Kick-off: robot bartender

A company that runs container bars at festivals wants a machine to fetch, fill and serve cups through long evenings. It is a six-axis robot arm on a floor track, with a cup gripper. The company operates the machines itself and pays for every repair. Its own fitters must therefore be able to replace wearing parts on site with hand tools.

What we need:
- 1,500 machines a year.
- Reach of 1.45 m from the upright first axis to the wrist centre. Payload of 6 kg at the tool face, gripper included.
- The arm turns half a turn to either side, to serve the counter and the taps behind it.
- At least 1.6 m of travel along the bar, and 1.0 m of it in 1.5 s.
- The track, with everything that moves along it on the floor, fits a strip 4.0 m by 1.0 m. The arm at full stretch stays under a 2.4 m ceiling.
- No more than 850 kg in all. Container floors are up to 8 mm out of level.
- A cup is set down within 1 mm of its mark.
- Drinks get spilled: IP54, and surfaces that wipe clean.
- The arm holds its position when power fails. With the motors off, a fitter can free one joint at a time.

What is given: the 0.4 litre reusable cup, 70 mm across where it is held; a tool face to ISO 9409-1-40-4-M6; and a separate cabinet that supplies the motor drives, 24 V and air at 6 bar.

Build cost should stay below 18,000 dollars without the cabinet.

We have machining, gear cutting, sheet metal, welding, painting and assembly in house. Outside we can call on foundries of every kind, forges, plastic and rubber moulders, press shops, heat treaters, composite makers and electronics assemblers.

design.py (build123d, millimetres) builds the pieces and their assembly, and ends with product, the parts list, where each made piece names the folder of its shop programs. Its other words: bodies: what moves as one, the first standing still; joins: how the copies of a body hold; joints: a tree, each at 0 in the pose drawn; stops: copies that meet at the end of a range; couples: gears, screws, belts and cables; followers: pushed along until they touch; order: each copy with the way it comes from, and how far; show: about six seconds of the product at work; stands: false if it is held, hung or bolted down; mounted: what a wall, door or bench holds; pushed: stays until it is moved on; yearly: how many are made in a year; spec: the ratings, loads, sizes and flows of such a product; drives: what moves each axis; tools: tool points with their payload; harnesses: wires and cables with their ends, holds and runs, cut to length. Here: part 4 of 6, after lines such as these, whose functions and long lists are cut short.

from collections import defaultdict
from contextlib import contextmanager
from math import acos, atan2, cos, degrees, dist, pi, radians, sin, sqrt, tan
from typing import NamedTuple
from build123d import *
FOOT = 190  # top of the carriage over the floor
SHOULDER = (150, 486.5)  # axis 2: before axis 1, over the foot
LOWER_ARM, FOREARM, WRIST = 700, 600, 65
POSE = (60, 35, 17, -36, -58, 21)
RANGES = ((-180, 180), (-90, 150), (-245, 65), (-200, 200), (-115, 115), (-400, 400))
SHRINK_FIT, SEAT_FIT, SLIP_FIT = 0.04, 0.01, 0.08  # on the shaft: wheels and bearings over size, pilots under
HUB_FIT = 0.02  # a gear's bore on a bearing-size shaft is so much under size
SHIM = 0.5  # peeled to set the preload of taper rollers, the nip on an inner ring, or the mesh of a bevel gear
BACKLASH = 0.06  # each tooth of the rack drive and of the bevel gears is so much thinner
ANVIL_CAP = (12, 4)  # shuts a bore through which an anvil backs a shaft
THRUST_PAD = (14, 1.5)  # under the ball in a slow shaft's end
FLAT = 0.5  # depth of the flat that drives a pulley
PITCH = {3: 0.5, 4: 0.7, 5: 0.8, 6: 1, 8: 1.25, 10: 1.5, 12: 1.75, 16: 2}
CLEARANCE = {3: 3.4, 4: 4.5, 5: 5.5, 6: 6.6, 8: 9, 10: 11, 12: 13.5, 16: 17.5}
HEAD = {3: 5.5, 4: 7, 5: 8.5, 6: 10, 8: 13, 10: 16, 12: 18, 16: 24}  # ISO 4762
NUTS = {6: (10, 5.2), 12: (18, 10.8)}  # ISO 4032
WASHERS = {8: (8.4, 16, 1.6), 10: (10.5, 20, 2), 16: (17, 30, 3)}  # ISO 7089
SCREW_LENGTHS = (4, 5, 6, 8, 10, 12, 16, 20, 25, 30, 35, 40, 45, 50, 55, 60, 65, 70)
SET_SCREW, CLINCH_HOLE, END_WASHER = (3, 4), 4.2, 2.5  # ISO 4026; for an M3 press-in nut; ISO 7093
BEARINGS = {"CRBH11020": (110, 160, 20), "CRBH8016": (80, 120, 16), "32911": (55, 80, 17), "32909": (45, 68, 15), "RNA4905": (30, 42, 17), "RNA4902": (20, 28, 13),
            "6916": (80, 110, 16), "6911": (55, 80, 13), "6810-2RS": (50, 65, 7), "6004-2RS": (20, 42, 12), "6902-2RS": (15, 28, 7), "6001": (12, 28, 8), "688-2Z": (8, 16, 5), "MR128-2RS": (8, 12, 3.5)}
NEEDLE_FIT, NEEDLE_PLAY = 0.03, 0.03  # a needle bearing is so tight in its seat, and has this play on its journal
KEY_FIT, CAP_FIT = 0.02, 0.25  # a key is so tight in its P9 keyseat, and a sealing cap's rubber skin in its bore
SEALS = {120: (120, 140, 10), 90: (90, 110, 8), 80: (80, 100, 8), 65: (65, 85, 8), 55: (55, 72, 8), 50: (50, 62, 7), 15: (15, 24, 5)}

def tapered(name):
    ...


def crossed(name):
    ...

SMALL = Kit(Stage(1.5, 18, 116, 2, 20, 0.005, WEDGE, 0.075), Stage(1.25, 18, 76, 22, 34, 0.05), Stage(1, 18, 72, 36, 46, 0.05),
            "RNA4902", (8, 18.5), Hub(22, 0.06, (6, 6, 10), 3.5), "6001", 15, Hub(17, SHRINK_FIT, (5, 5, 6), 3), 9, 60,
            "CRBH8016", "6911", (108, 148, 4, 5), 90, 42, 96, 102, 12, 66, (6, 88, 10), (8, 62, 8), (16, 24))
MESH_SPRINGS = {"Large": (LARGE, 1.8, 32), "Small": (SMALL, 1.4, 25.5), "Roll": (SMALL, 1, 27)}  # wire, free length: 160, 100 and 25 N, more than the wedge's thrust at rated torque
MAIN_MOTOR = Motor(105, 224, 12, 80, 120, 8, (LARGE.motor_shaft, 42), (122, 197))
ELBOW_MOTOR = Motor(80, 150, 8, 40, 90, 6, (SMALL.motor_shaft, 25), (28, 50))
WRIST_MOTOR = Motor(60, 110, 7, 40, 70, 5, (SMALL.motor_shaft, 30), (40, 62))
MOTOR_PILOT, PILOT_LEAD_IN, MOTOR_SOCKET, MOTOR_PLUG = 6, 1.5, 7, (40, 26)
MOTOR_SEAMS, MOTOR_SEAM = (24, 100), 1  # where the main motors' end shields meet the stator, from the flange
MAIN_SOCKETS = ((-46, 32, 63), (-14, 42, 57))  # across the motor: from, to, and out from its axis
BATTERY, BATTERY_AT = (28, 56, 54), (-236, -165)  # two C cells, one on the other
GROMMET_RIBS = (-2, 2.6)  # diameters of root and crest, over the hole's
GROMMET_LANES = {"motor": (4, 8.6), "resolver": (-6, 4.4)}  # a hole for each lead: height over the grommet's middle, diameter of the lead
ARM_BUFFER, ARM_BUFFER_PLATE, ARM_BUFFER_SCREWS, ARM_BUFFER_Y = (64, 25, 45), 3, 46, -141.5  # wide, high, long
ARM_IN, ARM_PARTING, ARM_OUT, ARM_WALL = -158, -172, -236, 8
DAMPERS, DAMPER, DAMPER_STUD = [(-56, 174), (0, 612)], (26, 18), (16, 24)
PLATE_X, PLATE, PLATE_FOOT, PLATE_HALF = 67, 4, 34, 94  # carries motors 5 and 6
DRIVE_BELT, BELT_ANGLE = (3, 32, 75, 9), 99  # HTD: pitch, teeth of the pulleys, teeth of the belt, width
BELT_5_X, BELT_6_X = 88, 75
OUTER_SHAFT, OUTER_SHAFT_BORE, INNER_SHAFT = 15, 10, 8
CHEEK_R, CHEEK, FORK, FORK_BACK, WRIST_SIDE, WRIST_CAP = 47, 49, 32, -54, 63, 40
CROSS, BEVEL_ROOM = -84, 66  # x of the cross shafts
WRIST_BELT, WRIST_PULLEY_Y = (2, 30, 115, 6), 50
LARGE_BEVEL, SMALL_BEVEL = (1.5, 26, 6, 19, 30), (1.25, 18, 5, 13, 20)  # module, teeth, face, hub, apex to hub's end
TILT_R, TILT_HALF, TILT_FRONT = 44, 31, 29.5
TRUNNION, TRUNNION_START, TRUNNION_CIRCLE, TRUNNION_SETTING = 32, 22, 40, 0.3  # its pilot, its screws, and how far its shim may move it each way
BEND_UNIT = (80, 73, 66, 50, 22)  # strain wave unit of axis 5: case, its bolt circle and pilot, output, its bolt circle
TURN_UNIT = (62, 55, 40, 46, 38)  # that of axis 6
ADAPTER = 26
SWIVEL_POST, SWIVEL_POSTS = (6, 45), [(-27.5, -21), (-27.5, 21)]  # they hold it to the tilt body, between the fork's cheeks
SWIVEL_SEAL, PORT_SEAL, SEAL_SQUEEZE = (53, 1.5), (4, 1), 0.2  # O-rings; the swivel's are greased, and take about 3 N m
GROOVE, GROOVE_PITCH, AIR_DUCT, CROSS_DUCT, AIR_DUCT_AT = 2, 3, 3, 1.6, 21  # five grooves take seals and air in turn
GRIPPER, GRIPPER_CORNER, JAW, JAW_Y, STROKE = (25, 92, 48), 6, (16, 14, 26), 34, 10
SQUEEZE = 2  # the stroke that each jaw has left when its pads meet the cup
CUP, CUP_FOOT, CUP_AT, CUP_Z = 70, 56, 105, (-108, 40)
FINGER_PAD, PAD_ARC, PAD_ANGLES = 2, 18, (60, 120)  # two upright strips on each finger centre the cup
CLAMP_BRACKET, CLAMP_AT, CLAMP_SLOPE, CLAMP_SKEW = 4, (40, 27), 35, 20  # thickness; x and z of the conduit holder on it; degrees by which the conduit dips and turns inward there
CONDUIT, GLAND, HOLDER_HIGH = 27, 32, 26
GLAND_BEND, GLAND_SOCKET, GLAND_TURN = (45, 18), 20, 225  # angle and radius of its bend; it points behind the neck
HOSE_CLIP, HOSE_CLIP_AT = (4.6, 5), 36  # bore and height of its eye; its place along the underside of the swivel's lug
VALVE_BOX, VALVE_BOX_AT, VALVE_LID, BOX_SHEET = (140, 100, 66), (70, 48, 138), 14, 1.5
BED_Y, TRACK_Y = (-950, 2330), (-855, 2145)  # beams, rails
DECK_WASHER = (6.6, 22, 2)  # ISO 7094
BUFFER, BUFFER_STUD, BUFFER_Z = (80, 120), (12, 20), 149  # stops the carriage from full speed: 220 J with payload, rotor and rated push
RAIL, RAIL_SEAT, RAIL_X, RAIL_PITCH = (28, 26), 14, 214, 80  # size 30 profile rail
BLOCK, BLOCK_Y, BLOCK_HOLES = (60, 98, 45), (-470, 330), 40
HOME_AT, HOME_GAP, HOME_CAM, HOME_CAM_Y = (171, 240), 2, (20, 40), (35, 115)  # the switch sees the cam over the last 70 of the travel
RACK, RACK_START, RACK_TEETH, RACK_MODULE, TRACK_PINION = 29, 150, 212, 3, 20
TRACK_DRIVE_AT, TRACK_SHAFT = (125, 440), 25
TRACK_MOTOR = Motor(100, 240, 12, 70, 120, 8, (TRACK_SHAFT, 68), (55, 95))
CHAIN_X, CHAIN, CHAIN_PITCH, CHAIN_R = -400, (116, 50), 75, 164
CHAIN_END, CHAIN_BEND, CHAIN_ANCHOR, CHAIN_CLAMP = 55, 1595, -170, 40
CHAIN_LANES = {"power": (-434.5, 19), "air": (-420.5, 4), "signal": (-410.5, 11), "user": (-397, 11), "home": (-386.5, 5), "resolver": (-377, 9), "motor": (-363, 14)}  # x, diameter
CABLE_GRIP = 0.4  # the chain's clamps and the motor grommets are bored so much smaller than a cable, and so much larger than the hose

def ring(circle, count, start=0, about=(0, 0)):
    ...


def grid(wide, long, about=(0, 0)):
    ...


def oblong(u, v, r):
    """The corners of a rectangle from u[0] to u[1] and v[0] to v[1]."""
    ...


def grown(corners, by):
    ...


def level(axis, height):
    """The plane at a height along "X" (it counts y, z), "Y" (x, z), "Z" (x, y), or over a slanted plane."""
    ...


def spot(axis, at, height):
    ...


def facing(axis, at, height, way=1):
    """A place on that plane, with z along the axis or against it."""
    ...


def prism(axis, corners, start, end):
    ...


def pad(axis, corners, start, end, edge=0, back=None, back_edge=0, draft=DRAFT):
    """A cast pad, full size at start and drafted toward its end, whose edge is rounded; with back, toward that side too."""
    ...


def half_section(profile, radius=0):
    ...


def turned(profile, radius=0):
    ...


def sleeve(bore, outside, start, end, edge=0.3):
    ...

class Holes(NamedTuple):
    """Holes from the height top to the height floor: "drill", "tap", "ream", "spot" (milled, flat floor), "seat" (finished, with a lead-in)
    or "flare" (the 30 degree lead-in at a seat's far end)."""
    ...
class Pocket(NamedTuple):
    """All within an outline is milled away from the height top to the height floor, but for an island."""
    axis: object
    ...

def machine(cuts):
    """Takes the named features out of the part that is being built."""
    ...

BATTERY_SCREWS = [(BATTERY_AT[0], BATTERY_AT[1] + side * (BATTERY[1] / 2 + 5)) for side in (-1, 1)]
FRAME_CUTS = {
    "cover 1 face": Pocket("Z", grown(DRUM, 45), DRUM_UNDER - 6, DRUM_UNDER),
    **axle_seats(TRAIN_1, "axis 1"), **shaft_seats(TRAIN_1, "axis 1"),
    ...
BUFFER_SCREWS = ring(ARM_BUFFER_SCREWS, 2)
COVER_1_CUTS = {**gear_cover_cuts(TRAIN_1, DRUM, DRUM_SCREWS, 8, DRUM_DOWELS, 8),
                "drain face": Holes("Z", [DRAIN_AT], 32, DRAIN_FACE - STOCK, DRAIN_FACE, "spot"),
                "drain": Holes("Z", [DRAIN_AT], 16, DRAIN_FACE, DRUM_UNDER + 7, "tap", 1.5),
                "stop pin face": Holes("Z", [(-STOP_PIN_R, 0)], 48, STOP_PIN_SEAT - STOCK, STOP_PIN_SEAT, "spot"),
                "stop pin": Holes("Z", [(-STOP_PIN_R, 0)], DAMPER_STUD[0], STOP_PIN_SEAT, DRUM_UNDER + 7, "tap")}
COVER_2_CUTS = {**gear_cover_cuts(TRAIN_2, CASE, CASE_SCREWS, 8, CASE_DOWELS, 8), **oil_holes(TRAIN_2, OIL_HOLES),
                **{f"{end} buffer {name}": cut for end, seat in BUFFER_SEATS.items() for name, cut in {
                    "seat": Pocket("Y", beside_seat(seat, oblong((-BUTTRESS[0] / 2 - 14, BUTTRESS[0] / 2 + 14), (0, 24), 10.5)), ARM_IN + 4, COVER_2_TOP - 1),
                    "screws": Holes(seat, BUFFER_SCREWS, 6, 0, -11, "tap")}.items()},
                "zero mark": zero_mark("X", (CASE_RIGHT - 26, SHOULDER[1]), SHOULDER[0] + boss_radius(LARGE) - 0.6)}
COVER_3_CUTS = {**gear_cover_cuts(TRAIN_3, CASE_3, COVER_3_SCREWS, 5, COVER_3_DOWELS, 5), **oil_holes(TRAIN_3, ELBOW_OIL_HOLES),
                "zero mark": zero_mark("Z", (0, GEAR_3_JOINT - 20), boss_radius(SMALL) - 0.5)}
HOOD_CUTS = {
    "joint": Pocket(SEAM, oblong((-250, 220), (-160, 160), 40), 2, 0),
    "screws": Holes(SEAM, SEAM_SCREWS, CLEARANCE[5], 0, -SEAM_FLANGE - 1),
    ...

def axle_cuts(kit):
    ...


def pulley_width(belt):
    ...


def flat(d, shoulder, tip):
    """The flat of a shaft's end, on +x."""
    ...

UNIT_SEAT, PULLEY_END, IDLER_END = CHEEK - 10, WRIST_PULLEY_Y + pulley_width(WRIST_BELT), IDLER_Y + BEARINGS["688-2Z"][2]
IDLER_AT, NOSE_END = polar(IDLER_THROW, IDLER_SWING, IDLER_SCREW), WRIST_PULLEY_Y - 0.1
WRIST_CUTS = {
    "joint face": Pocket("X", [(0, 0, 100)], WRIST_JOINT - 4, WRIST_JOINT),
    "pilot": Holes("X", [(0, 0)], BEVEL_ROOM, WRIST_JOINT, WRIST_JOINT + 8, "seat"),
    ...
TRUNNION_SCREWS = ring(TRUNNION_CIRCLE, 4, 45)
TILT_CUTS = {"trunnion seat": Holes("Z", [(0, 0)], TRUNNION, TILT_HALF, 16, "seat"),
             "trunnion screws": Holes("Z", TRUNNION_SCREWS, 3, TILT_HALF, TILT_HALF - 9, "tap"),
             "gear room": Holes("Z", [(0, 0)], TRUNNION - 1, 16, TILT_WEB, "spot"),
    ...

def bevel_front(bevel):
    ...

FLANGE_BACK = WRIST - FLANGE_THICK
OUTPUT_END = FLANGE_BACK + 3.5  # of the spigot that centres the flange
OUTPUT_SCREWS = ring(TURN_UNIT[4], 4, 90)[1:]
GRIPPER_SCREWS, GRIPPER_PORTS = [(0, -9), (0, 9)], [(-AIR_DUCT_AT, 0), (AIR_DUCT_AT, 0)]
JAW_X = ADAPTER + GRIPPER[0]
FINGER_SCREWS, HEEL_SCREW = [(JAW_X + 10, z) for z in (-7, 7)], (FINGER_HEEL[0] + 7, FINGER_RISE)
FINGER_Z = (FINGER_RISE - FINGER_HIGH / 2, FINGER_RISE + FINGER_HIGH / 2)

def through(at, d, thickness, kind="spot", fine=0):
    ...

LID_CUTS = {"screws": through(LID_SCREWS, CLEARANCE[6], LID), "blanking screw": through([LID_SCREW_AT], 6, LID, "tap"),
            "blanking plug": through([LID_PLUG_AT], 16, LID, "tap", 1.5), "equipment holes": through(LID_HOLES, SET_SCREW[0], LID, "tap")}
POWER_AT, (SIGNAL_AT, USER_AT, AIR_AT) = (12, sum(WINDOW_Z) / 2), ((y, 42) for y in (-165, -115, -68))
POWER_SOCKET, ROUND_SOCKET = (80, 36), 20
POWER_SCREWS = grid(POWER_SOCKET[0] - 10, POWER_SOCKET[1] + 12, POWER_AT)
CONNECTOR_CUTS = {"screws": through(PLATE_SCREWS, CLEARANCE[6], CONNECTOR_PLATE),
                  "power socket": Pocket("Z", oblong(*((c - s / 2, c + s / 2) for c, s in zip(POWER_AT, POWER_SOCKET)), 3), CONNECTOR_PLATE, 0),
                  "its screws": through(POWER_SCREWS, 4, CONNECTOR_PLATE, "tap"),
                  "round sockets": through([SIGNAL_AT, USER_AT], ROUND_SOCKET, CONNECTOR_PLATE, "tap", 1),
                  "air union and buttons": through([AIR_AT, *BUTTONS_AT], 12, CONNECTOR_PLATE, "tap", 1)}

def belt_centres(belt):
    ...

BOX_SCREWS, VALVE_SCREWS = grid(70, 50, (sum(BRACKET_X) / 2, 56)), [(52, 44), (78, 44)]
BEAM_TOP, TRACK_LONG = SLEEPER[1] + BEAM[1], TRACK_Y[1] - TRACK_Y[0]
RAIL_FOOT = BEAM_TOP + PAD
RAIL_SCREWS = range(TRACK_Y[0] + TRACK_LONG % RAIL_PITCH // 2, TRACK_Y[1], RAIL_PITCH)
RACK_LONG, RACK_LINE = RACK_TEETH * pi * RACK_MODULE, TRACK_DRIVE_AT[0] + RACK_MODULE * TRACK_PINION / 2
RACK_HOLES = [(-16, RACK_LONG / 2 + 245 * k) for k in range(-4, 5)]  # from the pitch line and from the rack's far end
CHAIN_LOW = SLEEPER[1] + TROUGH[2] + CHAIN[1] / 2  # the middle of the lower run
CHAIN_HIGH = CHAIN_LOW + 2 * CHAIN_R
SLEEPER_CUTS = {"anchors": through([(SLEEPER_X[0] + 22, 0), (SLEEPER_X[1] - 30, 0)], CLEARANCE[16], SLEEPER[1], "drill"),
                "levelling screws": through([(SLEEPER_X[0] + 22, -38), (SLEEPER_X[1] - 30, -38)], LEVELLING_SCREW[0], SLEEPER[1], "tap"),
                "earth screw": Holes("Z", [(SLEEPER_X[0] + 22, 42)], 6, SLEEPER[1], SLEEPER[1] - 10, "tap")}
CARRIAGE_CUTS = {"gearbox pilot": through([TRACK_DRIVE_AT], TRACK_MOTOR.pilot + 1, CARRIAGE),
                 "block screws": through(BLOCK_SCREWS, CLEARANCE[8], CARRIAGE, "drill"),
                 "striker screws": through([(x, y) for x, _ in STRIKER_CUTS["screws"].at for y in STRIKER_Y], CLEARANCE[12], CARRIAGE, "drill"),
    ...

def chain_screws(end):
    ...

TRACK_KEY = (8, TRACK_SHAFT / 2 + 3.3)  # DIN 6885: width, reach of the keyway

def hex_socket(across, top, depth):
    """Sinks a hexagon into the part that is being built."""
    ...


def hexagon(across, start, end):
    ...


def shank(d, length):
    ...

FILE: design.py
def end_washer():
    return turned([(10.5, 0), (30, 0), (30, END_WASHER), (10.5, END_WASHER)])


def deck_washer():
    bore, outside, thick = DECK_WASHER
    return turned([(bore, 0), (outside, 0), (outside, thick), (bore, thick)])


def nut(d):
    across, high = NUTS[d]
    return hexagon(across, 0, high) - Cylinder(d / 2, 3 * high)


def washer(d):
    bore, outside, thick = WASHERS[d]
    return turned([(bore, 0), (outside, 0), (outside, thick), (bore, thick)])


def spring_pin(d, length):
    return turned([(d / 2, 0), (d, 0, 0.1 * d), (d, length, 0.1 * d), (d / 2, length)])


def dowel(d, length, edge=None):
    return turned([(0, 0), (d, 0, edge or 0.1 * d), (d, length, edge or 0.1 * d), (0, length)])


def parallel_key(wide, long):
    """It stands on x = 0, along z."""
    return prism("X", [(0, side * (long - wide) / 2, wide / 2) for side in (-1, 1)], 0, wide)


def square_key(hub):
    """It stands on x = 0, and runs up from z = 0."""
    wide, high, long = hub.key
    with BuildPart() as key:
        Box(high, wide + KEY_FIT, long, align=(Align.MIN, Align.CENTER, Align.MIN))
        chamfer(key.edges().filter_by(Axis.Z), 0.3)
    return key.part


def needle_bearing(name):
    """The outer ring with its needles."""
    bore, outside, wide = BEARINGS[name]
    return turned(sleeve(bore + NEEDLE_PLAY, outside + NEEDLE_FIT, 0, wide))


def thrust_pad():
    return dowel(THRUST_PAD[0] + HUB_FIT, THRUST_PAD[1], 0.3)


def bearing_ring(name, inner):
    """The rollers go with the inner ring, and the balls with the outer one; a taper roller bearing's cone is widest at z = 0."""
    bore, outside, wide = BEARINGS[name]
    low, high = (bore + part * (outside - bore) for part in ((0.72, 0.5) if tapered(name) else (0.5, 0.5) if crossed(name) else (0.32, 0.32)))
    if inner:
        return turned([(bore, 0, 0.2), (low, 0), (high, wide), (bore, wide, 0.2)])
    return turned([(low + 0.4, 0), (outside, 0, 0.3), (outside, wide, 0.3), (high + 0.4, wide)])


def shim_ring(name):
    """It lies behind the bearing's cup."""
    bore, outside, wide = BEARINGS[name]
    return turned(sleeve(round((bore + 3 * outside) / 4), outside - 0.2, wide, wide + SHIM, 0.05))


def plain_shim(bore, outside):
    return turned(sleeve(bore + 0.2, outside, 0, SHIM, 0.05))


def trunnion_shim():
    return plain_shim(TRUNNION, SEALS[50][0] - 1) - through(TRUNNION_SCREWS, CLEARANCE[3], SHIM).cutters()


def lip_seal(size):
    """Its lip points up."""
    bore, outside, wide = SEALS[size]
    step = min(2, (outside - bore) / 8)
    case, lip = outside - 2 * step, bore + step
    return turned([(lip, 0), (outside, 0, 0.5), (outside, wide, 0.5), (case, wide), (case, 2), (lip + 2 * step, 2), (lip + 1.5 * step, wide - 1), (lip, wide - 1), (bore, wide - 2.5), (bore, wide - 3.5)])


def sealing_cap(d, deep=ARM_WALL):
    return turned([(0, 0), (d + CAP_FIT, 0, 1), (d + CAP_FIT, -deep, 0.5), (d - 5, -deep), (d - 5, -2), (0, -2)])


def o_ring(bore, cord=2):
    return Torus((bore + cord) / 2, cord / 2)


def grommet(hole, wall):
    """Its barbed lip snaps behind the wall."""
    return turned([(hole - 6, -wall - 3, 0.5), (hole - 1, -wall - 3), (hole + 1.6, -wall - 1), (hole + 1.6, -wall), (hole, -wall), (hole, 0), (hole + 6, 0), (hole + 6, 3, 1.2), (hole - 6, 3, 1.5)])


def bushing(hole, wall):
    """Its ribs are squeezed in the hole, and it closes round each lead, so that splashes stay out of the cable space."""
    root, crest = (hole + over for over in GROMMET_RIBS)
    ribs = [corner for z in (2 - wall, 5 - wall) for corner in ((root, z), (crest, z + 2), (root, z + 2))]
    with BuildPart() as rubber:
        revolve(half_section([(0, -wall), (root, -wall, 0.5), *ribs, (hole, 0), (hole + 6, 0), (hole + 6, 3, 1.2), (0, 3)]), Axis.Z)
        machine({lead: Holes("Z", [(0, rise)], d - CABLE_GRIP, 3, -wall, "spot") for lead, (rise, d) in GROMMET_LANES.items()})
    return rubber.part


def damper():
    d, high = DAMPER
    return turned([*shank(*DAMPER_STUD), (d, 0), (d, high, 2), (0, high)])


def buffer():
    d, high = BUFFER
    return turned([*shank(*BUFFER_STUD), (d, 0), (d, high, 6), (0, high)])


def arm_buffer():
    wide, high, long = ARM_BUFFER
    with BuildPart() as block:
        add(pad("Z", oblong((-wide / 2, wide / 2), (-high / 2, high / 2), 3), 0, long, 2, draft=0))
        machine({"screws": Holes("Z", BUFFER_SCREWS, CLEARANCE[6], long, 0, "spot"), "counterbores": Holes("Z", BUFFER_SCREWS, HEAD[6] + 1, long, ARM_BUFFER_PLATE, "spot")})
    return block.part


def oil_plug():
    with BuildPart() as plug:
        revolve(half_section([*shank(16, 12), (28, 0), (28, 5, 1), (0, 5)]), Axis.Z)
        hex_socket(8, 5, 6)
    return plug.part


def drain_plug():
    return turned([*shank(16, 12), (24, 0), (24, 3), (0, 3)]) + hexagon(17, 3, 11)


def sight_glass():
    return turned([*shank(16, 12), (36, 0), (36, 12, 2), (16, 12), (16, 9), (0, 9)])


TIE_POST, LONG_TIE_POST = 40, 100
MOTOR_POST = (115, 16)  # stands in for one screw of motor 4: length, stud
SIGNAL_SOCKET, USER_SOCKET, BLANKING_PLUG = (ROUND_SOCKET, 10, 23, 18), (16, 10, 17, 12), (16, 8, 22, 12)  # thread, its length, diameter, height
AIR_UNION, BRAKE_BUTTON, HOME_SWITCH = (12, 12, 13, 14), (12, 16, 19, 10), (12, FOOT - RAIL_FOOT - HOME_CAM[1] - HOME_GAP, 14, 16)


def tie_post(length):
    return turned([*shank(6, 6), (0, 0)]) + hexagon(10, 0, length)


def motor_post():
    return turned([*shank(WRIST_MOTOR.screw, MOTOR_POST[1]), (0, 0)]) + hexagon(8, 0, MOTOR_POST[0])


def panel_part(thread, behind, d, high, bore=0):
    """A socket, air union, button or cap that screws into a panel."""
    return turned([(bore, -behind), (thread, -behind, 0.6), (thread, 0), (d, 0), (d, high, 0.8), (bore, high)]) + (hexagon(d + 3, 0, 4) - Cylinder(d / 2 - 1, 10))

def brake_button():
    """Its plunger lies 4 deep in a guard ring."""
    thread, behind, d, high = BRAKE_BUTTON
    return turned([*shank(thread, behind), (d, 0), (d, high, 0.5), (d - 3, high), (d - 3, 3), (d - 8, 3), (d - 8, high - 4, 0.5), (0, high - 4)])


def power_socket():
    wide, high = POWER_SOCKET
    with BuildPart() as socket:
        for start, end, size in ((-12, 0, (wide - 2, high - 2)), (0, 4, (wide + 4, high + 22)), (4, 24, (wide - 4, high + 2))):
            with BuildSketch(Plane.XY.offset(start)):
                RectangleRounded(*size, 4)
            extrude(amount=end - start)
        with Locations(*((y - POWER_AT[0], z - POWER_AT[1], 4) for y, z in POWER_SCREWS)):
            Hole(CLEARANCE[4] / 2)
    return socket.part


def battery():
    with BuildPart() as pack:
        Box(*BATTERY, align=(Align.CENTER, Align.CENTER, Align.MIN))
        fillet(pack.edges().filter_by(Axis.Y).group_by(Axis.Z)[-1], 8)
        Box(10, BATTERY[1] + 18, 2, align=(Align.CENTER, Align.CENTER, Align.MIN))
        with Locations(*((0, y - BATTERY_AT[1], 2) for _, y in BATTERY_SCREWS)):
            Hole(CLEARANCE[3] / 2)
    return pack.part


def motor_inside(motor):
    """The diameter of its bore, and where the magnets, the brake and the resolver lie."""
    return round(0.6 * motor.square), *((round(a * motor.length), round(b * motor.length)) for a, b in ((0.12, 0.56), (0.62, 0.78), (0.85, 0.95)))


def motor_case(motor):
    """The housing with its winding and sockets; the shaft points to -z."""
    bore, magnets, _, resolver = motor_inside(motor)
    body = motor.square - 10 * (motor is MAIN_MOTOR)
    with BuildPart() as case:
        for square, end in ((motor.square, motor.flange), (body, 117 if motor is MAIN_MOTOR else resolver[0] - 4)):
            with BuildSketch():
                RectangleRounded(square, square, square / 10)
            extrude(amount=end)
        for z in MOTOR_SEAMS if motor is MAIN_MOTOR else ():
            with BuildSketch(Plane.XY.offset(z)):
                Rectangle(motor.square, motor.square)
                RectangleRounded(body - 2 * MOTOR_SEAM, body - 2 * MOTOR_SEAM, body / 10 - MOTOR_SEAM, mode=Mode.SUBTRACT)
            extrude(amount=MOTOR_SEAM, mode=Mode.SUBTRACT)
        groove = [(motor.pilot - less, z) for less, z in ((SLIP_FIT, -4.4), (3, -4.4), (3, -1.6), (SLIP_FIT, -1.6))]
        back = [(108, 117, 2), (108, 182, 3), (86, 182)] if motor is MAIN_MOTOR else [(round(0.82 * body), 20)]
        revolve(half_section([(0, -MOTOR_PILOT), (motor.pilot - SLIP_FIT, -MOTOR_PILOT, 0.6), *groove, (motor.pilot - SLIP_FIT, back[0][1]), *back,
                              (back[-1][0], motor.length, 2), (0, motor.length)]), Axis.Z)
        for z, (start, end, out) in zip(motor.sockets, MAIN_SOCKETS):
            if motor is MAIN_MOTOR:
                add(prism("Y", oblong((-17, 17), (z - 18, z + 27), 3), 0, out - 10))
                add(pad("X", oblong((out - 13, out + 13), (z - 13, z + 13), 5), end, start, 4, draft=0))
                add(prism("X", [(out, z, 9)], end - 10, end), mode=Mode.SUBTRACT)
            elif motor is TRACK_MOTOR:
                add(prism("Y", [(0, z, 13)], 0, body / 2 + 2 * MOTOR_SOCKET))
            else:
                add(prism("Y", oblong((-8, 8), (z - 6, z + 6), 1), 0, body / 2 + MOTOR_SOCKET))
        for at, corner in zip(ring(motor.circle, 4, 45), ring(2 * motor.square, 4, 45)):
            add(prism("Z", [(*at, HEAD[motor.screw] / 2 + 1.5), (*corner, motor.square / 4)], motor.flange, motor.length), mode=Mode.SUBTRACT)
            add(prism("Z", [(*at, CLEARANCE[motor.screw] / 2)], 0, motor.flange), mode=Mode.SUBTRACT)
        add(turned([(0, -MOTOR_PILOT), (motor.shaft[0] + 0.2, -MOTOR_PILOT), (motor.shaft[0] + 0.2, magnets[0] - 0.2), (bore, magnets[0] - 0.2), (bore, resolver[1] + 0.2), (0, resolver[1] + 0.2)]), mode=Mode.SUBTRACT)
    return case.part


SHAFT_END_TAP = Holes("Z", [(0, 0)], 10, -TRACK_MOTOR.shaft[1], 22 - TRACK_MOTOR.shaft[1], "tap")  # DIN 332


def motor_rotor(motor):
    bore, magnets, brake, resolver = motor_inside(motor)
    d, length = motor.shaft[0] + SEAT_FIT, motor.shaft[1]
    with BuildPart() as rotor:
        revolve(half_section([(0, -length), (d, -length, 0.5), (d, magnets[0]), (bore - 1, magnets[0]), (bore - 1, magnets[1]), (d, magnets[1]),
                              (d, brake[0] - 3), (bore - 4, brake[0] - 3), (bore - 4, brake[0] - 0.3), (d, brake[0] - 0.3), (d, resolver[1]), (0, resolver[1])]), Axis.Z)
        if motor is TRACK_MOTOR:
            add(Pos(TRACK_KEY[1] - TRACK_KEY[0] - 0.3, 0, RACK / 2 - length) * parallel_key(TRACK_KEY[0], 22))
            add(prism("Z", [(0, 0, TRACK_SHAFT / 2 + 3)], RACK - 1 - length, -MOTOR_PILOT - 1))
            machine({"centre thread": SHAFT_END_TAP._replace(kind="spot")})
        elif motor is WRIST_MOTOR:
            machine(flat(motor.shaft[0], PLATE_X - BELT_6_X, -length))
    return rotor.part


def motor_brake(motor):
    bore, _, brake, _ = motor_inside(motor)
    return turned(sleeve(motor.shaft[0] + 2, bore, *brake))


def motor_resolver(motor):
    bore, _, _, resolver = motor_inside(motor)
    return turned(sleeve(motor.shaft[0] + 1, bore, *resolver))


def motor_plug():
    """It goes in along -z; its cable leaves toward -y."""
    long, square = MOTOR_PLUG
    with BuildPart() as plug:
        add(pad("Z", oblong(*[(-square / 2, square / 2)] * 2, 5), 0, long, 4, draft=0))
        add(turned([(0, -9), (18, -9, 0.5), (18, 0), (0, 0)]))
        add(pad("Y", [(0, long - 11, 8)], 0, -square / 2 - 8, 1.5, draft=0))
        add(prism("Y", oblong((-4, 4), (1, 14), 1), 0, square / 2 + 3))  # its latch
    return plug.part


def pulley_diameter(belt):
    return round(belt[0] * belt[1] / pi - belt[0] / 4, 1)


def pulley_taps(belt, bore):
    return {axis: Holes(axis, [(0, pulley_width(belt) / 2)], SET_SCREW[0], pulley_diameter(belt) / 2, bore / 2 - FLAT, "tap") for axis in "XY"}


def pulley(belt, bore):  # its teeth are left out
    """It has a D-bore, and one flange, at z = 0: the two pulleys of a belt face opposite ways."""
    d, wide, hole = pulley_diameter(belt), pulley_width(belt), bore + 2 * SEAT_FIT
    rim = (wide - belt[3]) / 2 - 0.1
    with BuildPart() as body:
        revolve(half_section([(hole, 0, 0.3), (d + 3, 0), (d + 3, rim), (d, rim), (d, wide, 0.4), (hole, wide, 0.3)]), Axis.Z)
        with Locations((hole / 2 - FLAT, 0, 0)):
            Box(1, 0.6 * bore, wide, align=(Align.MIN, Align.CENTER, Align.MIN))
        machine({axis: taps._replace(kind="spot") for axis, taps in pulley_taps(belt, bore).items()})
    return body.part


def toothed_belt(belt):  # its teeth are left out
    r, back, start = pulley_diameter(belt) / 2, 0.4 * belt[0], (pulley_width(belt) - belt[3]) / 2
    idler = IDLER_AT[0] - CROSS, IDLER_AT[1], -BEARINGS["688-2Z"][1] / 2 - back
    wheels = [(0, 0, r), (belt_centres(belt), 0, r)] if belt is DRIVE_BELT else [(0, 0, r), (-CROSS, 0, r), idler]
    return prism("Z", grown(wheels, back), start, start + belt[3]) - prism("Z", wheels, 0, 20)


class Unit(NamedTuple):
    """A strain wave gear with its output bearing; heights count from the wrist's centre."""
    case: list
    output: list
    generator: list
    screws: Holes
    seat: float
    taps: Holes


BEND = Unit([(BEND_UNIT[3] + 0.2, FORK + 1), (BEND_UNIT[2] - SLIP_FIT, FORK + 1, 0.5), (BEND_UNIT[2] - SLIP_FIT, UNIT_SEAT), (BEND_UNIT[0], UNIT_SEAT), (BEND_UNIT[0], CHEEK - 0.5), (INNER_SHAFT + 0.2, CHEEK - 0.5),
             (INNER_SHAFT + 0.2, 45.2), (BEND_UNIT[3] + 0.2, 45.2)],
            [(0, TILT_HALF - 2), (BEND_UNIT[3] - SLIP_FIT, TILT_HALF - 2, 0.5), (BEND_UNIT[3] - SLIP_FIT, 45), (BEND_UNIT[3] - 3, 45), (BEND_UNIT[3] - 3, 38.8), (0, 38.8)],
            [(0, 39), (BEND_UNIT[3] - 3.2, 39), (BEND_UNIT[3] - 3.2, 45), (INNER_SHAFT + SEAT_FIT, 45), (INNER_SHAFT + SEAT_FIT, PULLEY_END, 0.4), (0, PULLEY_END)],
            WRIST_CUTS["unit screws"], CHEEK - 4, Holes("Z", ring(BEND_UNIT[4], 6), 4, TILT_HALF - 2, TILT_HALF + 6, "tap"))
TURN = Unit([(INNER_SHAFT + 0.2, TILT_FRONT - 2.2), (TURN_UNIT[2] - SLIP_FIT, TILT_FRONT - 2.2, 0.5), (TURN_UNIT[2] - SLIP_FIT, TILT_FRONT), (TURN_UNIT[0], TILT_FRONT), (TURN_UNIT[0], FLANGE_BACK - 3, 0.3),
             (TURN_UNIT[3] + 0.2, FLANGE_BACK - 3), (TURN_UNIT[3] + 0.2, 34.8), (INNER_SHAFT + 0.2, 34.8)],
            [(ANVIL_CAP[0], 42.2), (TURN_UNIT[3] - 3, 42.2), (TURN_UNIT[3] - 3, 35), (TURN_UNIT[3], 35), (TURN_UNIT[3], FLANGE_BACK, 0.4), (20 - SLIP_FIT, FLANGE_BACK), (20 - SLIP_FIT, OUTPUT_END, 0.5), (ANVIL_CAP[0], OUTPUT_END, 0.5)],
            [(0, bevel_front(SMALL_BEVEL)), (INNER_SHAFT + SEAT_FIT, bevel_front(SMALL_BEVEL), 0.4), (INNER_SHAFT + SEAT_FIT, 35), (TURN_UNIT[3] - 3.2, 35), (TURN_UNIT[3] - 3.2, 42), (0, 42)],
            TILT_CUTS["unit screws"], FLANGE_BACK - 6.5, Holes("Z", OUTPUT_SCREWS, 5, FLANGE_BACK, FLANGE_BACK - 10, "tap"))


def unit_case(unit):
    with BuildPart() as case:
        revolve(half_section(unit.case), Axis.Z)
        machine({"screws": Holes("Z", unit.screws.at, CLEARANCE[3], WRIST, 0), "counterbores": Holes("Z", unit.screws.at, 6, WRIST, unit.seat, "spot")})
    return case.part


def unit_output(unit):
    with BuildPart() as output:
        revolve(half_section(unit.output), Axis.Z)
        machine({"threads": unit.taps._replace(kind="spot")})
    return output.part


GRIPPER_SEAT, ELBOW_FITTING = JAW_X - 14, (8, 7, 9)  # push-in elbow: diameter, height of its outlet, reach
POST_TAP = Holes("Z", [(0, 0)], 4, SWIVEL_POST[1], SWIVEL_POST[1] - 8, "tap")
JAW_TAPS = Holes("Y", FINGER_SCREWS, 5, JAW_Y, JAW_Y - 9, "tap")


def jaw_foot(start, end, play=0):
    """The tee that guides a jaw."""
    return prism("Y", oblong((JAW_X - 12 - play, JAW_X - 6 + play), (-9 - play, 9 + play), 0.5), start, end) + prism("Y", oblong((JAW_X - 7, JAW_X + 1), (-5 - play, 5 + play), 0.5), start, end)


def elbow_fitting():
    d, high, reach = ELBOW_FITTING
    with BuildPart() as fitting:
        revolve(half_section([*shank(3, 3), (5.5, 0), (5.5, 2), (0, 2)]), Axis.Z)
        add(pad("Z", oblong(*[(-d / 2 - 0.5, d / 2 + 0.5)] * 2, 2), 2, high + d / 2 + 0.5, 0.4, draft=0))
        add(pad("X", [(0, high, d / 2)], 0, reach, 0.8, draft=0))
    return fitting.part


def swivel_post():
    d, long = SWIVEL_POST
    return turned([*shank(4, 6), (d, 0), (d, long), (POST_TAP.d, long), (POST_TAP.d, POST_TAP.floor), (0, POST_TAP.floor)])


def gripper_body():
    _, wide, high = GRIPPER
    with BuildPart() as body:
        add(prism("X", oblong((-wide / 2, wide / 2), (-high / 2, high / 2), GRIPPER_CORNER), ADAPTER, JAW_X))
        for side in (-1, 1):
            machine({"cylinder cap": Holes("Y", [(ADAPTER + 10, z) for z in (-11, 11)], 14, side * wide / 2, side * (wide / 2 - 1), "spot"),
                     "sensor slot": Pocket("Z", oblong((JAW_X - 8, JAW_X - 4), (-wide, wide), 1), side * high / 2, side * (high / 2 - 4))})
        for side in (-1, 1):
            add(jaw_foot(side * (JAW_Y - JAW[1] - SQUEEZE), side * (JAW_Y + STROKE), 0.05), mode=Mode.SUBTRACT)
        machine({"screws": Holes("X", GRIPPER_SCREWS, CLEARANCE[5], JAW_X, 0), "counterbores": Holes("X", GRIPPER_SCREWS, 9.5, JAW_X, GRIPPER_SEAT, "spot"),
                 "air ports": Holes("X", GRIPPER_PORTS, AIR_DUCT, ADAPTER, ADAPTER + 6)})
    return body.part


def gripper_jaw():
    long, wide, high = JAW
    with BuildPart() as jaw:
        add(prism("Y", oblong((JAW_X + 0.3, JAW_X + long), (-high / 2, high / 2), 1), JAW_Y - wide, JAW_Y))
        add(jaw_foot(JAW_Y - wide, JAW_Y))
        machine({"threads": JAW_TAPS._replace(kind="spot")})
    return jaw.part


def finger_pad():
    with BuildPart() as rubber:
        section = half_section(sleeve(CUP, CUP + 2 * FINGER_PAD, FINGER_Z[0] + 2, FINGER_Z[1] - 2))
        revolve(Rot(0, 0, -PAD_ARC / 2) * section, Axis.Z, PAD_ARC)
    return rubber.part


def cup():
    (foot, rim), waist = CUP_Z, FINGER_Z[0]
    return turned([(0, foot), (CUP_FOOT, foot, 2), (CUP, waist), (CUP, rim - 2), (CUP + 4, rim - 2), (CUP + 4, rim), (CUP - 2.4, rim), (CUP - 2.4, waist), (CUP_FOOT - 2.2, foot + 2), (0, foot + 2)])


HOLDER_BALL = Pos(0, 0, HOLDER_HIGH) * Rot(0, CLAMP_SKEW, 0)
GLAND_MOUTH = Pos(GLAND_BEND[1], 0, 6) * Rot(0, GLAND_BEND[0], 0) * Pos(-GLAND_BEND[1], 0, 0)


def conduit_holder():
    """The conduit lies in a ball, which the ring clamps at the angle that it is set to."""
    with BuildPart() as holder:
        with Locations(HOLDER_BALL):
            Sphere(CONDUIT / 2 + 5, rotation=(0, 90, 0))
            Box(20, 2 * CONDUIT, 2 * CONDUIT, mode=Mode.INTERSECT)
        add(pad("X", [(0, HOLDER_HIGH, CONDUIT / 2 + 7)], 0, 6, 1.5, back=-6, back_edge=1.5, draft=0))
        revolve(half_section([*shank(6, 9), (12, 0), (12, HOLDER_HIGH - 18), (0, HOLDER_HIGH - 18)]), Axis.Z)
        add(HOLDER_BALL * prism("X", [(0, 0, CONDUIT / 2)], -CONDUIT, CONDUIT), mode=Mode.SUBTRACT)
    return holder.part


def hose_clip():
    bore, high = HOSE_CLIP
    with BuildPart() as clip:
        revolve(half_section([*shank(3, 4), (5, 0), (5, 2), (0, 2)]), Axis.Z)
        add(pad("X", [(0, high, bore / 2 + 1.5)], 0, 3, 0.4, back=-3, back_edge=0.4, draft=0))
        add(prism("X", [(0, high, bore / 2)], -4, 4), mode=Mode.SUBTRACT)
    return clip.part


def conduit_gland():
    (angle, radius), body = GLAND_BEND, CONDUIT + 6
    with BuildPart() as fitting:
        revolve(half_section([(CONDUIT, -8), (GLAND, -8, 0.5), (GLAND, 0), (38, 0), (38, 6), (CONDUIT, 6)]), Axis.Z)
        with BuildSketch(level("Z", 6)):
            Circle(body / 2)
            Circle(CONDUIT / 2, mode=Mode.SUBTRACT)
        revolve(axis=Axis((radius, 0, 6), (0, 1, 0)), revolution_arc=angle)
        add(GLAND_MOUTH * turned([(CONDUIT, 0), (body + 2, 0), (body + 2, GLAND_SOCKET, 1.5), (CONDUIT, GLAND_SOCKET)]))
    return fitting.part


def gland_nut():
    return hexagon(41, -5, 0) - Cylinder(GLAND / 2, 12)


VALVE, VALVE_AT = (64, 16, 24), (65, 44)


def valve():
    with BuildPart() as body:
        with Locations(VALVE_AT):
            Box(*VALVE, align=(Align.CENTER, Align.CENTER, Align.MIN))
        machine({"screws": Holes("Z", VALVE_SCREWS, CLEARANCE[3], VALVE[2], -1)})
    return body.part


def rail_section(play=0):
    wide, high = RAIL
    right = [(wide / 2, -play), (wide / 2, 8), (wide / 2 - 4, 12), (wide / 2 - 4, 16), (wide / 2, 20), (wide / 2, high - 2), (wide / 2 - 2, high + play)]
    with BuildSketch(Plane.XZ) as section:
        Polygon(*((x + play, z) for x, z in right), *((-x - play, z) for x, z in right[::-1]), align=None)
    return section.sketch


def guide_rail():
    holes = [(0, y) for y in RAIL_SCREWS]
    with BuildPart() as rail:
        extrude(Pos(0, TRACK_Y[0]) * rail_section(), TRACK_LONG, dir=(0, 1, 0))
        machine({"screws": Holes("Z", holes, CLEARANCE[8], RAIL[1], -1), "counterbores": Holes("Z", holes, 14, RAIL[1], RAIL_SEAT, "spot")})
    return rail.part


BLOCK_TAPS = Holes("Z", grid(BLOCK_HOLES, BLOCK_HOLES), 8, BLOCK[2], BLOCK[2] - 12, "tap")


def guide_block():
    wide, long, high = BLOCK
    with BuildPart() as block:
        add(prism("Y", oblong((-wide / 2, wide / 2), (6, high), 2), -long / 2, long / 2))
        extrude(rail_section(0.05), long, both=True, mode=Mode.SUBTRACT)
        machine({"threads": BLOCK_TAPS._replace(kind="spot")})
    return block.part


def rack():
    """Its pitch line is x = 0; it begins and ends in a gap."""
    m, pitch, flank = RACK_MODULE, pi * RACK_MODULE, tan(radians(20))
    teeth = [(x, (k + 0.5) * pitch + side * (pitch / 4 - BACKLASH / 2 - x * flank)) for k in range(RACK_TEETH) for side, x in ((-1, -1.25 * m), (-1, m), (1, m), (1, -1.25 * m))]
    with BuildPart() as bar:
        with BuildSketch():
            Polygon((m - RACK, 0), (-1.25 * m, 0), *teeth, (-1.25 * m, RACK_LONG), (m - RACK, RACK_LONG), align=None)
        extrude(amount=RACK)
        machine({"screws": Holes("Z", RACK_HOLES, CLEARANCE[8], RACK, -1), "counterbores": Holes("Z", RACK_HOLES, 14, RACK, RACK - 12, "spot")})
    return bar.part


def chain_clamp():
    """The lower half of an end bracket; the upper half is the same piece, turned over. Each cable has a groove of its own."""
    wide, high = CHAIN
    with BuildPart() as clamp:
        add(prism("Y", oblong((CHAIN_X - wide / 2 - 2, CHAIN_X + wide / 2 + 2), (-high / 2, 0), 1), 0, CHAIN_CLAMP))
        machine({line: Holes("Y", [(x, 0)], d + (CABLE_GRIP if line == "air" else -CABLE_GRIP), 0, CHAIN_CLAMP, "spot") for line, (x, d) in CHAIN_LANES.items()})
        machine({"screws": Holes("Z", chain_screws(0), CLEARANCE[6], 0, -high / 2, "spot")})
    return clamp.part


def energy_chain():
    """Side plates and cross bars, link by link."""
    wide, high = CHAIN
    runs = ((CHAIN_ANCHOR, CHAIN_LOW), (CHAIN_END, CHAIN_HIGH))
    links = [Pos(y + CHAIN_PITCH / 2, z) for end, z in runs for y in range(end + CHAIN_CLAMP, CHAIN_BEND, CHAIN_PITCH)]
    links += [Pos(CHAIN_BEND, CHAIN_LOW + CHAIN_R) * Rot(0, 0, 180 * (k + 0.5) / 7) * Pos(0, -CHAIN_R * cos(pi / 14)) for k in range(7)]
    with BuildSketch() as plates:
        with Locations(links):
            RectangleRounded(CHAIN_PITCH + 14, high, 12)
        with Locations(*((end + CHAIN_CLAMP / 2, z) for end, z in runs)):
            Rectangle(CHAIN_CLAMP, high, mode=Mode.SUBTRACT)
    sides = [extrude(level("X", CHAIN_X + side * wide / 2) * plates.sketch, -side * 12) for side in (-1, 1)]
    bar = Box(CHAIN_PITCH - 14, 4, wide - 24)
    with BuildPart() as chain:
        add(sides[0] + [sides[1], *(level("X", CHAIN_X).location * link * Pos(0, side * (high / 2 - 2.5)) * bar for link in links for side in (-1, 1))])
    return chain.part


# ======== The pieces

WHITE, TRACK_BLUE, GRIPPER_GREY = "#e8e2d4 paint", "#1f2c66 paint", "#3c3c42 paint"
EXTRUDED, SHEET_ALU, STAINLESS = "aluminium 6063-T6", "aluminium 5052-H32", "stainless steel 304"
IRON, DUCTILE, CAST_ALU, ALU = "cast iron", "ductile iron", "aluminium A356", "aluminium 6061-T6"
GEAR_STEEL, SHAFT_STEEL, SPRING_STEEL, MILD, SHEET = "case-hardening steel 16MnCr5", "alloy steel 42CrMo4", "spring steel", "mild steel S235", "steel DC01"
MADE = {
    (IRON, WHITE): ["Base", "Frame", "Drum gear cover", "Shoulder gear cover"],
    (DUCTILE, WHITE): ["Forearm"],
    (CAST_ALU, WHITE): ["Side cover", "Lower arm", "Elbow housing", "Elbow gear cover", "Elbow cover", "Neck", "Wrist fork", "Wrist cover"],
    (ALU, WHITE): ["Tilt body", "Cap"],
    (ALU, "aluminium"): ["Bearing plate"],
    (ALU, "black anodised aluminium"): ["Gripper adapter", "Swivel ring"],
    (EXTRUDED, GRIPPER_GREY): ["Finger", "Right finger"],
    (SHEET_ALU, GRIPPER_GREY): ["Finger plate"],
    (MILD, GRIPPER_GREY): ["Clamp bracket"],
    (EXTRUDED, "aluminium"): ["Beam cover"],
    (STAINLESS, "stainless steel"): ["Deck panel"],
    (GEAR_STEEL, "steel"): [f"{size} {gear}" for size in ("Large", "Small") for gear in ("final wheel", "second wheel", "first wheel", "slow shaft", "fast shaft", "motor pinion", "bevel")] + ["Roll wheel", "Track pinion"],
    (SHAFT_STEEL, "steel"): ["Large axle", "Small axle", "Outer drive shaft", "Inner drive shaft", "Trunnion", "Bend cross shaft", "Turn cross shaft", "Idler hub",
                             "Bearing holder", "Large seal sleeve", "Small seal sleeve"],
    (SPRING_STEEL, "steel"): [f"{size} mesh spring" for size in MESH_SPRINGS],
    (SHAFT_STEEL, "blackened steel"): ["Tool flange"],
    (MILD, "blackened steel"): ["Stop block", "Stop slider", "Home cam", "Large clamp ring", "Small clamp ring"],
    (MILD, TRACK_BLUE): ["Rack beam", "Plain beam", "End beam", "Cam pad", "Rack pad", "Plain pad", "Sleeper", "Stop post", "Carriage", "Striker", "Tow arm", "Chain trough"],
    (SHEET, WHITE): ["Base lid", "Valve box", "Valve box lid"],
    (MILD, WHITE): ["Connector plate", "Box bracket"],
    (MILD, "zinc steel"): ["Floor plate", "Motor plate", "Nut plate"],
    ("ABS", "#e8e2d4 plastic"): ["Arm cover"],
    ("PA6", "white plastic"): ["Cable tube", "Small cable tube"],
    ("FR4", "green"): ["Measuring board", "Brake board"],
}
PIECES = {name: {"folder": name.lower().replace(" ", "_"), "material": material, "finish": finish} for (material, finish), names in MADE.items() for name in names}


def buy(piece, name, finish, grams=None, **words):
    PIECES[piece] = {"bought": name, "finish": finish, **({"grams": grams} if grams else {}), **words}
    return piece


def stud(d, length, pitch=None):
    return [{"male": True, "d": d, "pitch": pitch or PITCH[d], "from": [0, 0, 0], "to": [0, 0, -length]}]


def tapped(holes):
    return [{"male": False, "d": holes.d, "pitch": holes.pitch(), "from": list(spot(holes.axis, at, holes.top)), "to": list(spot(holes.axis, at, holes.floor))} for at in holes.at]


def taps_of(cuts):
    return [cut for cut in cuts.values() if isinstance(cut, Holes) and cut.kind == "tap"]


for piece, cuts in (("Frame", FRAME_CUTS), ("Drum gear cover", COVER_1_CUTS), ("Shoulder gear cover", COVER_2_CUTS), ("Elbow gear cover", COVER_3_CUTS), ("Elbow cover", HOOD_CUTS)):
    PIECES[piece]["threads"] = [thread for cut in taps_of(cuts) for thread in tapped(cut)]
for piece, cuts in (("Connector plate", CONNECTOR_CUTS), ("Base lid", LID_CUTS), ("Carriage", CARRIAGE_CUTS), ("Sleeper", SLEEPER_CUTS)):
    PIECES[piece]["threads"] = [thread for cut in taps_of(cuts) for thread in tapped(cut._replace(floor=max(cut.floor, 0)))]
MOTORS = {"Main": (MAIN_MOTOR, "AC servo motor 1.5 kW 5.2 Nm", WHITE, 8500), "Elbow": (ELBOW_MOTOR, "AC servo motor 750 W 2.4 Nm", "black paint", 3400),
          "Wrist": (WRIST_MOTOR, "AC servo motor 200 W 0.64 Nm", "black paint", 1400), "Track": (TRACK_MOTOR, "AC servo gear motor 750 W 10:1", "black paint", 7500)}
for size, (sizes, rating, colour, grams) in MOTORS.items():
    for part, finish, share in (("case", colour, 0.62), ("rotor", "steel", 0.24), ("brake", "zinc steel", 0.11), ("resolver", "copper", 0.03)):
        buy(f"{size} motor {part}", f"{rating} with 24 V holding brake and resolver, ordered with pilot {sizes.pilot} and shaft {sizes.shaft[0]}", finish, round(share * grams))
PIECES["Track motor rotor"]["threads"] = tapped(SHAFT_END_TAP)
for size, unit, case, grams in (("Bend", BEND, BEND_UNIT[0], 460), ("Turn", TURN, TURN_UNIT[0], 400)):
    for part, share, words in (("case", 0.55, {}), ("output", 0.3, {"threads": tapped(unit.taps)}), ("generator", 0.15, {})):
        buy(f"{size} gear {part}", f"sealed flat strain wave reducer size 17, 50:1, case {case}, with crossed roller bearing", "steel", round(share * grams), **words)
PULLEYS = {"Motor pulley": (DRIVE_BELT, SMALL.motor_shaft), "Outer shaft pulley": (DRIVE_BELT, OUTER_SHAFT), "Inner shaft pulley": (DRIVE_BELT, INNER_SHAFT), "Wrist pulley": (WRIST_BELT, INNER_SHAFT)}
for piece, (belt, bore) in PULLEYS.items():
    buy(piece, f"timing pulley {belt[1]} teeth, pitch {belt[0]}, one flange, D-bore {bore}", "steel", material="steel C45", threads=[thread for taps in pulley_taps(belt, bore).values() for thread in tapped(taps)])
buy("Set screw", "ISO4026 M{}x{}".format(*SET_SCREW), "blackened steel")
for piece, belt in (("Drive belt", DRIVE_BELT), ("Wrist belt", WRIST_BELT)):
    buy(piece, f"timing belt {belt[0] * belt[2]}-{belt[0]}M-{belt[3]}", "black rubber", material="rubber CR")
buy("Motor plug", "angled motor plug with latch", WHITE, 45)
buy("Damper", "steel stop pin 26 x 18 with urethane sleeve and M16 stud", WHITE, 80, threads=stud(*DAMPER_STUD))
buy("Stop pin", "hardened steel stop pin 26 x 18 with M16 stud, class 12.9", WHITE, 110, threads=stud(*DAMPER_STUD))
buy("Buffer", "cellular polyurethane buffer {} x {} with M12 stud, 350 J".format(*BUFFER), "black plastic", 450, threads=stud(*BUFFER_STUD))

buy("Arm buffer", "polyurethane buffer block {} x {} x {}, 95 Shore A, bonded to a steel plate".format(*ARM_BUFFER), "black plastic", 110)
buy("Thrust pad", "hardened and ground steel disc {} x {}".format(*THRUST_PAD), "steel", material="bearing steel 100Cr6")
buy("Trunnion shim", f"peelable steel shim ring {TRUNNION} x {SEALS[50][0] - 1} x {SHIM} with four holes", "steel")
buy("Motor post", "hexagon spacer M{} x {}".format(WRIST_MOTOR.screw, MOTOR_POST[0]), "zinc steel", 50, threads=stud(WRIST_MOTOR.screw, MOTOR_POST[1]))
buy("Oil plug", "screw plug M16x1.5 with seal", WHITE, 35, threads=stud(16, 12, 1.5))
buy("Breather plug", "filler plug M16x1.5 with seal and relief valve", WHITE, 35, threads=stud(16, 12, 1.5))
buy("Drain plug", "magnetic drain plug M16x1.5", WHITE, 45, threads=stud(16, 12, 1.5))
buy("Sight glass", "oil sight glass M16x1.5", "black plastic", 20, threads=stud(16, 12, 1.5))
buy("Tie post", "hexagon spacer M6 x 40", "zinc steel", 26, threads=stud(6, 6))
buy("Long tie post", "hexagon spacer M6 x 100", "zinc steel", 65, threads=stud(6, 6))
buy("Motor grommet", "ribbed two-hole sealing grommet for a 25 mm hole", "black rubber", material="rubber EPDM")
buy("Box grommet", "grommet for a 16 mm hole", "black rubber", material="rubber EPDM")
buy("Power socket", "heavy-duty bulkhead socket, 24 poles and earth", "grey paint", 190)
buy("Signal socket", "M23 panel socket, 12 poles", "nickel", 55, threads=stud(ROUND_SOCKET, 10, 1))
buy("User socket", "M12 panel socket, 4 poles", "nickel", 18, threads=stud(16, 10, 1.5))
buy("Blanking plug", "blanking plug M16x1.5", WHITE, 20, threads=stud(16, 8, 1.5))
buy("Air union", "bulkhead push-in union M12x1", "nickel", 16, threads=stud(12, 12, 1))
buy("Brake button", "shrouded push button 12 mm, 24 V 2 A", "black plastic", 9, threads=stud(12, 16, 1))
buy("Home switch", "inductive proximity switch M12x1, 24 V, range 4 mm, with lock nut and cable", "nickel", 30, threads=stud(*HOME_SWITCH[:2], 1))
buy("Battery", "lithium battery pack 7.2 V 5.8 Ah, two primary C cells with fuse and leads", "blue plastic", 120)
buy("Gripper body", "parallel gripper with two double-acting pneumatic cylinders, 12 mm stroke", "dark grey paint", 290)
buy("Swivel post", "round steel spacer M4, male and female, {} x {}".format(*SWIVEL_POST), "zinc steel", 10, threads=stud(4, 6) + tapped(POST_TAP))
buy("Swivel seal", "ORING {}x{}".format(*SWIVEL_SEAL), "black rubber")
buy("Port seal", "ORING {}x{}".format(*PORT_SEAL), "black rubber")
buy("Elbow fitting", "push-in elbow M3 for 4 mm hose", "chrome", 4, threads=stud(3, 3))
buy("Gripper jaw", "parallel gripper with two double-acting pneumatic cylinders, 12 mm stroke", "steel", 50, threads=tapped(JAW_TAPS))
buy("Button screw", "ISO7380 M5x10", "stainless steel")
buy("Deck washer", "extra large washer ISO 7094 for M6", "stainless steel")
buy("Finger pad", "silicone grip strip 2 mm", "black rubber", material="silicone")
buy("Cup", "reusable cup 0.4 l", "white plastic", material="PP", prop=True)
buy("Conduit holder", "ball-joint conduit clamp 27 with M6 stud", "black plastic", 22, threads=stud(6, 9))
buy("Hose clip", "screw-in hose clip with M3 stud", "black plastic", 1, threads=stud(3, 4))
buy("Conduit gland", "45 degree conduit fitting M32x1.5", "black plastic", 22, threads=stud(GLAND, 8, 1.5))
buy("Gland nut", "lock nut M32x1.5", "black plastic", 5, threads=tapped(Holes("Z", [(0, 0)], GLAND, 0, -5, "tap", 1.5)))
buy("Clinch nut", "self-clinching nut M3", "zinc steel", threads=tapped(Holes("Z", [(0, 0)], 3, BOX_SHEET, -1.5, "tap")))
buy("Valve", "5/2 solenoid valve 24 V 1 W", "aluminium", 70)
buy("Guide rail", "profile rail guide size 30", "steel", 13400)
buy("Guide block", "profile rail guide size 30", "steel", 900, threads=tapped(BLOCK_TAPS))
buy("Rack", "hardened gear rack module 3, 29 x 29", "steel", material="steel C45")
buy("Energy chain", "energy chain 116 x 50, radius 164", "#8d8a86 plastic", 7800, material="PA6-GF30")
buy("Chain clamp", "energy chain 116 x 50, radius 164", "aluminium", material=ALU)


# ======== Placing, fastening and order
# Gear rooms 1 to 3 run in oil; gear room 4 and the wrist are packed with grease. Joint faces take liquid gasket, and all screws a
# locking sealant, which also shuts the threads that open into gear rooms. Lubricants and sealants are not drawn

BASE = Pos(0, 0, FOOT) * Rot(0, 0, 90)
FRAME = BASE * Rot(0, 0, POSE[0])
LOWER = FRAME * Pos(SHOULDER[0], 0, SHOULDER[1]) * Rot(0, POSE[1], 0)
ELBOW = LOWER * Pos(0, 0, LOWER_ARM) * Rot(0, POSE[2], 0)
ROLL = ELBOW * Pos(FOREARM, 0, 0) * Rot(POSE[3], 0, 0)
TILT = ROLL * Rot(0, POSE[4], 0)
TOOL = TILT * Pos(WRIST, 0, 0) * Rot(POSE[5], 0, 0)
FLOOR, X, Y, Z = Pos(), Vector(1, 0, 0), Vector(0, 1, 0), Vector(0, 0, 1)
PLACES, BODIES = defaultdict(list), defaultdict(list)
JOINS, JOINTS, COUPLES, GROUPS, BENCHES = [], [], [], [], [[]]
MOTOR_OF, LOOSE_BEARINGS = {}, []


def point(place, *local):
    return [round(v, 4) for v in (place * Pos(*local)).position]


def heading(place, local=Z):
    return [round(v, 6) for v in (place * Pos(local)).position - place.position]


def copies(piece, shape):
    return [place * shape for place in PLACES[piece]]


def place_of(copy):
    piece, number = copy.rsplit("-", 1)
    return PLACES[piece][int(number) - 1]


def new(piece, body, place, into=None, join="press"):
    """One more copy on a body, joined to the copy that it goes into."""
    PLACES[piece].append(place)
    copy = f"{piece}-{len(PLACES[piece])}"
    BODIES[body].append(copy)
    if into:
        JOINS.append([copy, into, join])
    return copy


def fit(names, frame=None, *moves, **words):
    """A step of the assembly; moves lead from its place outward, in the coordinates of frame."""
    if len(moves) == 1:
        words.update({"from": heading(frame, moves[0].normalized()), "travel": moves[0].length})
    elif moves:
        words["path"] = [heading(frame, move) for move in moves]
    BENCHES[-1].append({"put": names, **words})
    return names


def put(piece, body, place, *moves, into=None, join="press", **words):
    return fit([new(piece, body, place, into, join)], place, *moves, **words)[0]


def put_all(piece, body, places, *moves, into=None, join="press"):
    return fit([new(piece, body, place, into, join) for place in places], places[0], *moves)


@contextmanager
def aside(name, frame, *moves):
    """What is put together on a bench of its own and then fitted as one."""
    BENCHES.append([])
    yield
    GROUPS.append({"group": name, "steps": BENCHES.pop()})
    fit([f"@{name}"], frame, *moves)


def screws(body, link, taps, seat, finish="blackened steel", length=None, moves=None):
    """Cap screws that bear at the height seat: the longest that the tapped holes take."""
    length = length or max(n for n in SCREW_LENGTHS if n <= abs(seat - taps.floor) - 1.5 * taps.pitch())
    piece = buy(f"{'Painted screw' if finish == WHITE else 'Screw'} M{taps.d}x{length}", f"ISO4762 M{taps.d}x{length}", finish)
    return put_all(piece, body, [link * place for place in taps._replace(top=seat).places()], *(moves or [Z * (length + 40)]))


def nuts(body, places, d, *moves):
    return put_all(buy(f"Nut M{d}", f"ISO4032 M{d}", "zinc steel"), body, places, *moves)


def dowels(body, link, holes, length, into):  # m6 in H7, drawn at the nominal size
    piece = buy(f"Dowel {holes.d}x{length}", f"ISO2338 {holes.d}x{length}", "steel")
    return put_all(piece, body, [link * place * Pos(0, 0, 1 - abs(holes.top - holes.floor)) for place in holes.places()], Z * 30, into=into)


def spring_pins(body, link, holes, length, into):  # drawn as they are squeezed in their holes
    """Half of each stands in the axle."""
    piece = buy(f"Spring pin {holes.d}x{length}", f"heavy-duty coiled spring pin ISO 8748 {holes.d} x {length}", "blackened steel", material="spring steel")
    return put_all(piece, body, [link * place * Pos(0, 0, -length / 2) for place in holes.places()], Z * 70, into=into)


def washers(body, link, holes, seat):
    return put_all(buy(f"Washer M{holes.d}", f"ISO7089 M{holes.d}", "blackened steel"), body, [link * place for place in holes._replace(top=seat).places()], Z * 40)


def fit_link(body, hollow, kit, seat):
    """Pins and screws hold a link on its axle; seat is the depth of its far face in the train."""
    cuts, place = axle_cuts(kit), place_of(hollow)
    spring_pins(body, place, cuts["link pins"], kit.pins[1], hollow)
    washers(body, place, cuts["link screws"], seat)
    screws(body, place, cuts["link screws"], seat - WASHERS[kit.link_bolts[0]][2])


def bearing(name, place, inner, outer, *moves, held="press"):
    """Both rings; inner and outer are each (body, the copy that the ring is pressed to, or None where it floats or is clamped)."""
    # Outer rings in the castings and inner rings on a js5 journal are a push fit, not a press, and cone and cup go in apart
    kind = "taper roller bearing" if tapered(name) else "preloaded crossed roller bearing" if crossed(name) else "BEARING" if name == "6001" else "ball bearing"
    return fit([new(buy(f"Bearing {name} {ring_name}", f"{kind} {name}", "steel"), body, place, into, join)
                for ring_name, (body, into), join in (("inner", inner, "press"), ("outer", outer, held))], place, *moves)


def shaft_shim(bore, outside, body, place):
    return new(buy(f"Shim {bore}x{outside}", f"peelable steel shim ring {bore} x {outside} x {SHIM}", "steel"), body, place)


def shim(name, place, body, move):
    if tapered(name):
        put(buy(f"Shim {name}", f"peelable steel shim ring {BEARINGS[name][1]} x {SHIM}", "steel"), body, place, move)


def seal(size, body, place, into, *moves):  # seals and sealing caps are drawn as fitted, without the oversize of their rubber
    return put(buy(f"Shaft seal {size}", "radial shaft seal {} x {} x {}".format(*SEALS[size]), "black rubber", material="rubber FKM"), body, place, *moves, into=into)


def fit_anvil_cap(body, place, into):
    put(buy("Sealing cap 12", "sealing cap VK {} x {}".format(*ANVIL_CAP), "black rubber", 1, material="rubber NBR"), body, place, Z * 20, into=into)


def fit_o_ring(bore, body, place):
    put(buy(f"O-ring {bore}", f"ORING {bore}x2", "black rubber"), body, place, Z * -50)


def upcoming(piece):
    return f"{piece}-{len(PLACES[piece]) + 1}"


def hinge(body, on, place, name=None, **words):
    JOINTS.append({"name": name or body, "type": "hinge", "on": on, "moves": body, "at": point(place), "axis": heading(place), **words})


def main_axis(number, body, on, place):
    hinge(body, on, place, f"axis {number}", range=[end - POSE[number - 1] for end in RANGES[number - 1]])


def couple(follows, drive, between, **words):
    COUPLES.append({"follows": follows, "drive": drive, "between": between, **words})


def meshing(wheel, stage, place):
    """The place of a pinion, turned into mesh with the wheel."""
    bearing_of = lambda a, b: degrees(atan2(*list((a.inverse() * b).position)[1::-1]))
    return place * Rot(0, 0, bearing_of(place, wheel) + (bearing_of(wheel, place) * stage.wheel + 180) / stage.pinion)


def motor(number, size, body, place, shaft=None):
    """A motor as it is bought, its rotor on a hinge of its own."""
    parts = [new(f"{size} motor {part}", f"motor {number}" if part == "rotor" else body, shaft if shaft and part == "rotor" else place) for part in ("case", "rotor", "brake", "resolver")]
    hinge(f"motor {number}", body, place)
    MOTOR_OF[number] = fit(parts)[:2]
    return parts[1]


def train_place(link, train, at, depth=0, way=1):
    return link * facing(train.axis, at, train.h(depth), train.way * way)


def fit_needles(link, train, depth, way, housing):
    """A slow shaft's bearing, from a depth in the train to the floor of its seat."""
    name = train.kit.slow_bearing
    piece = buy(f"Bearing {name}", "needle roller bearing {} without inner ring, {} x {} x {}".format(name, *BEARINGS[name]), "steel")
    put(piece, housing[0], train_place(link, train, train.slow, depth, way), Z * -90, into=housing[1])
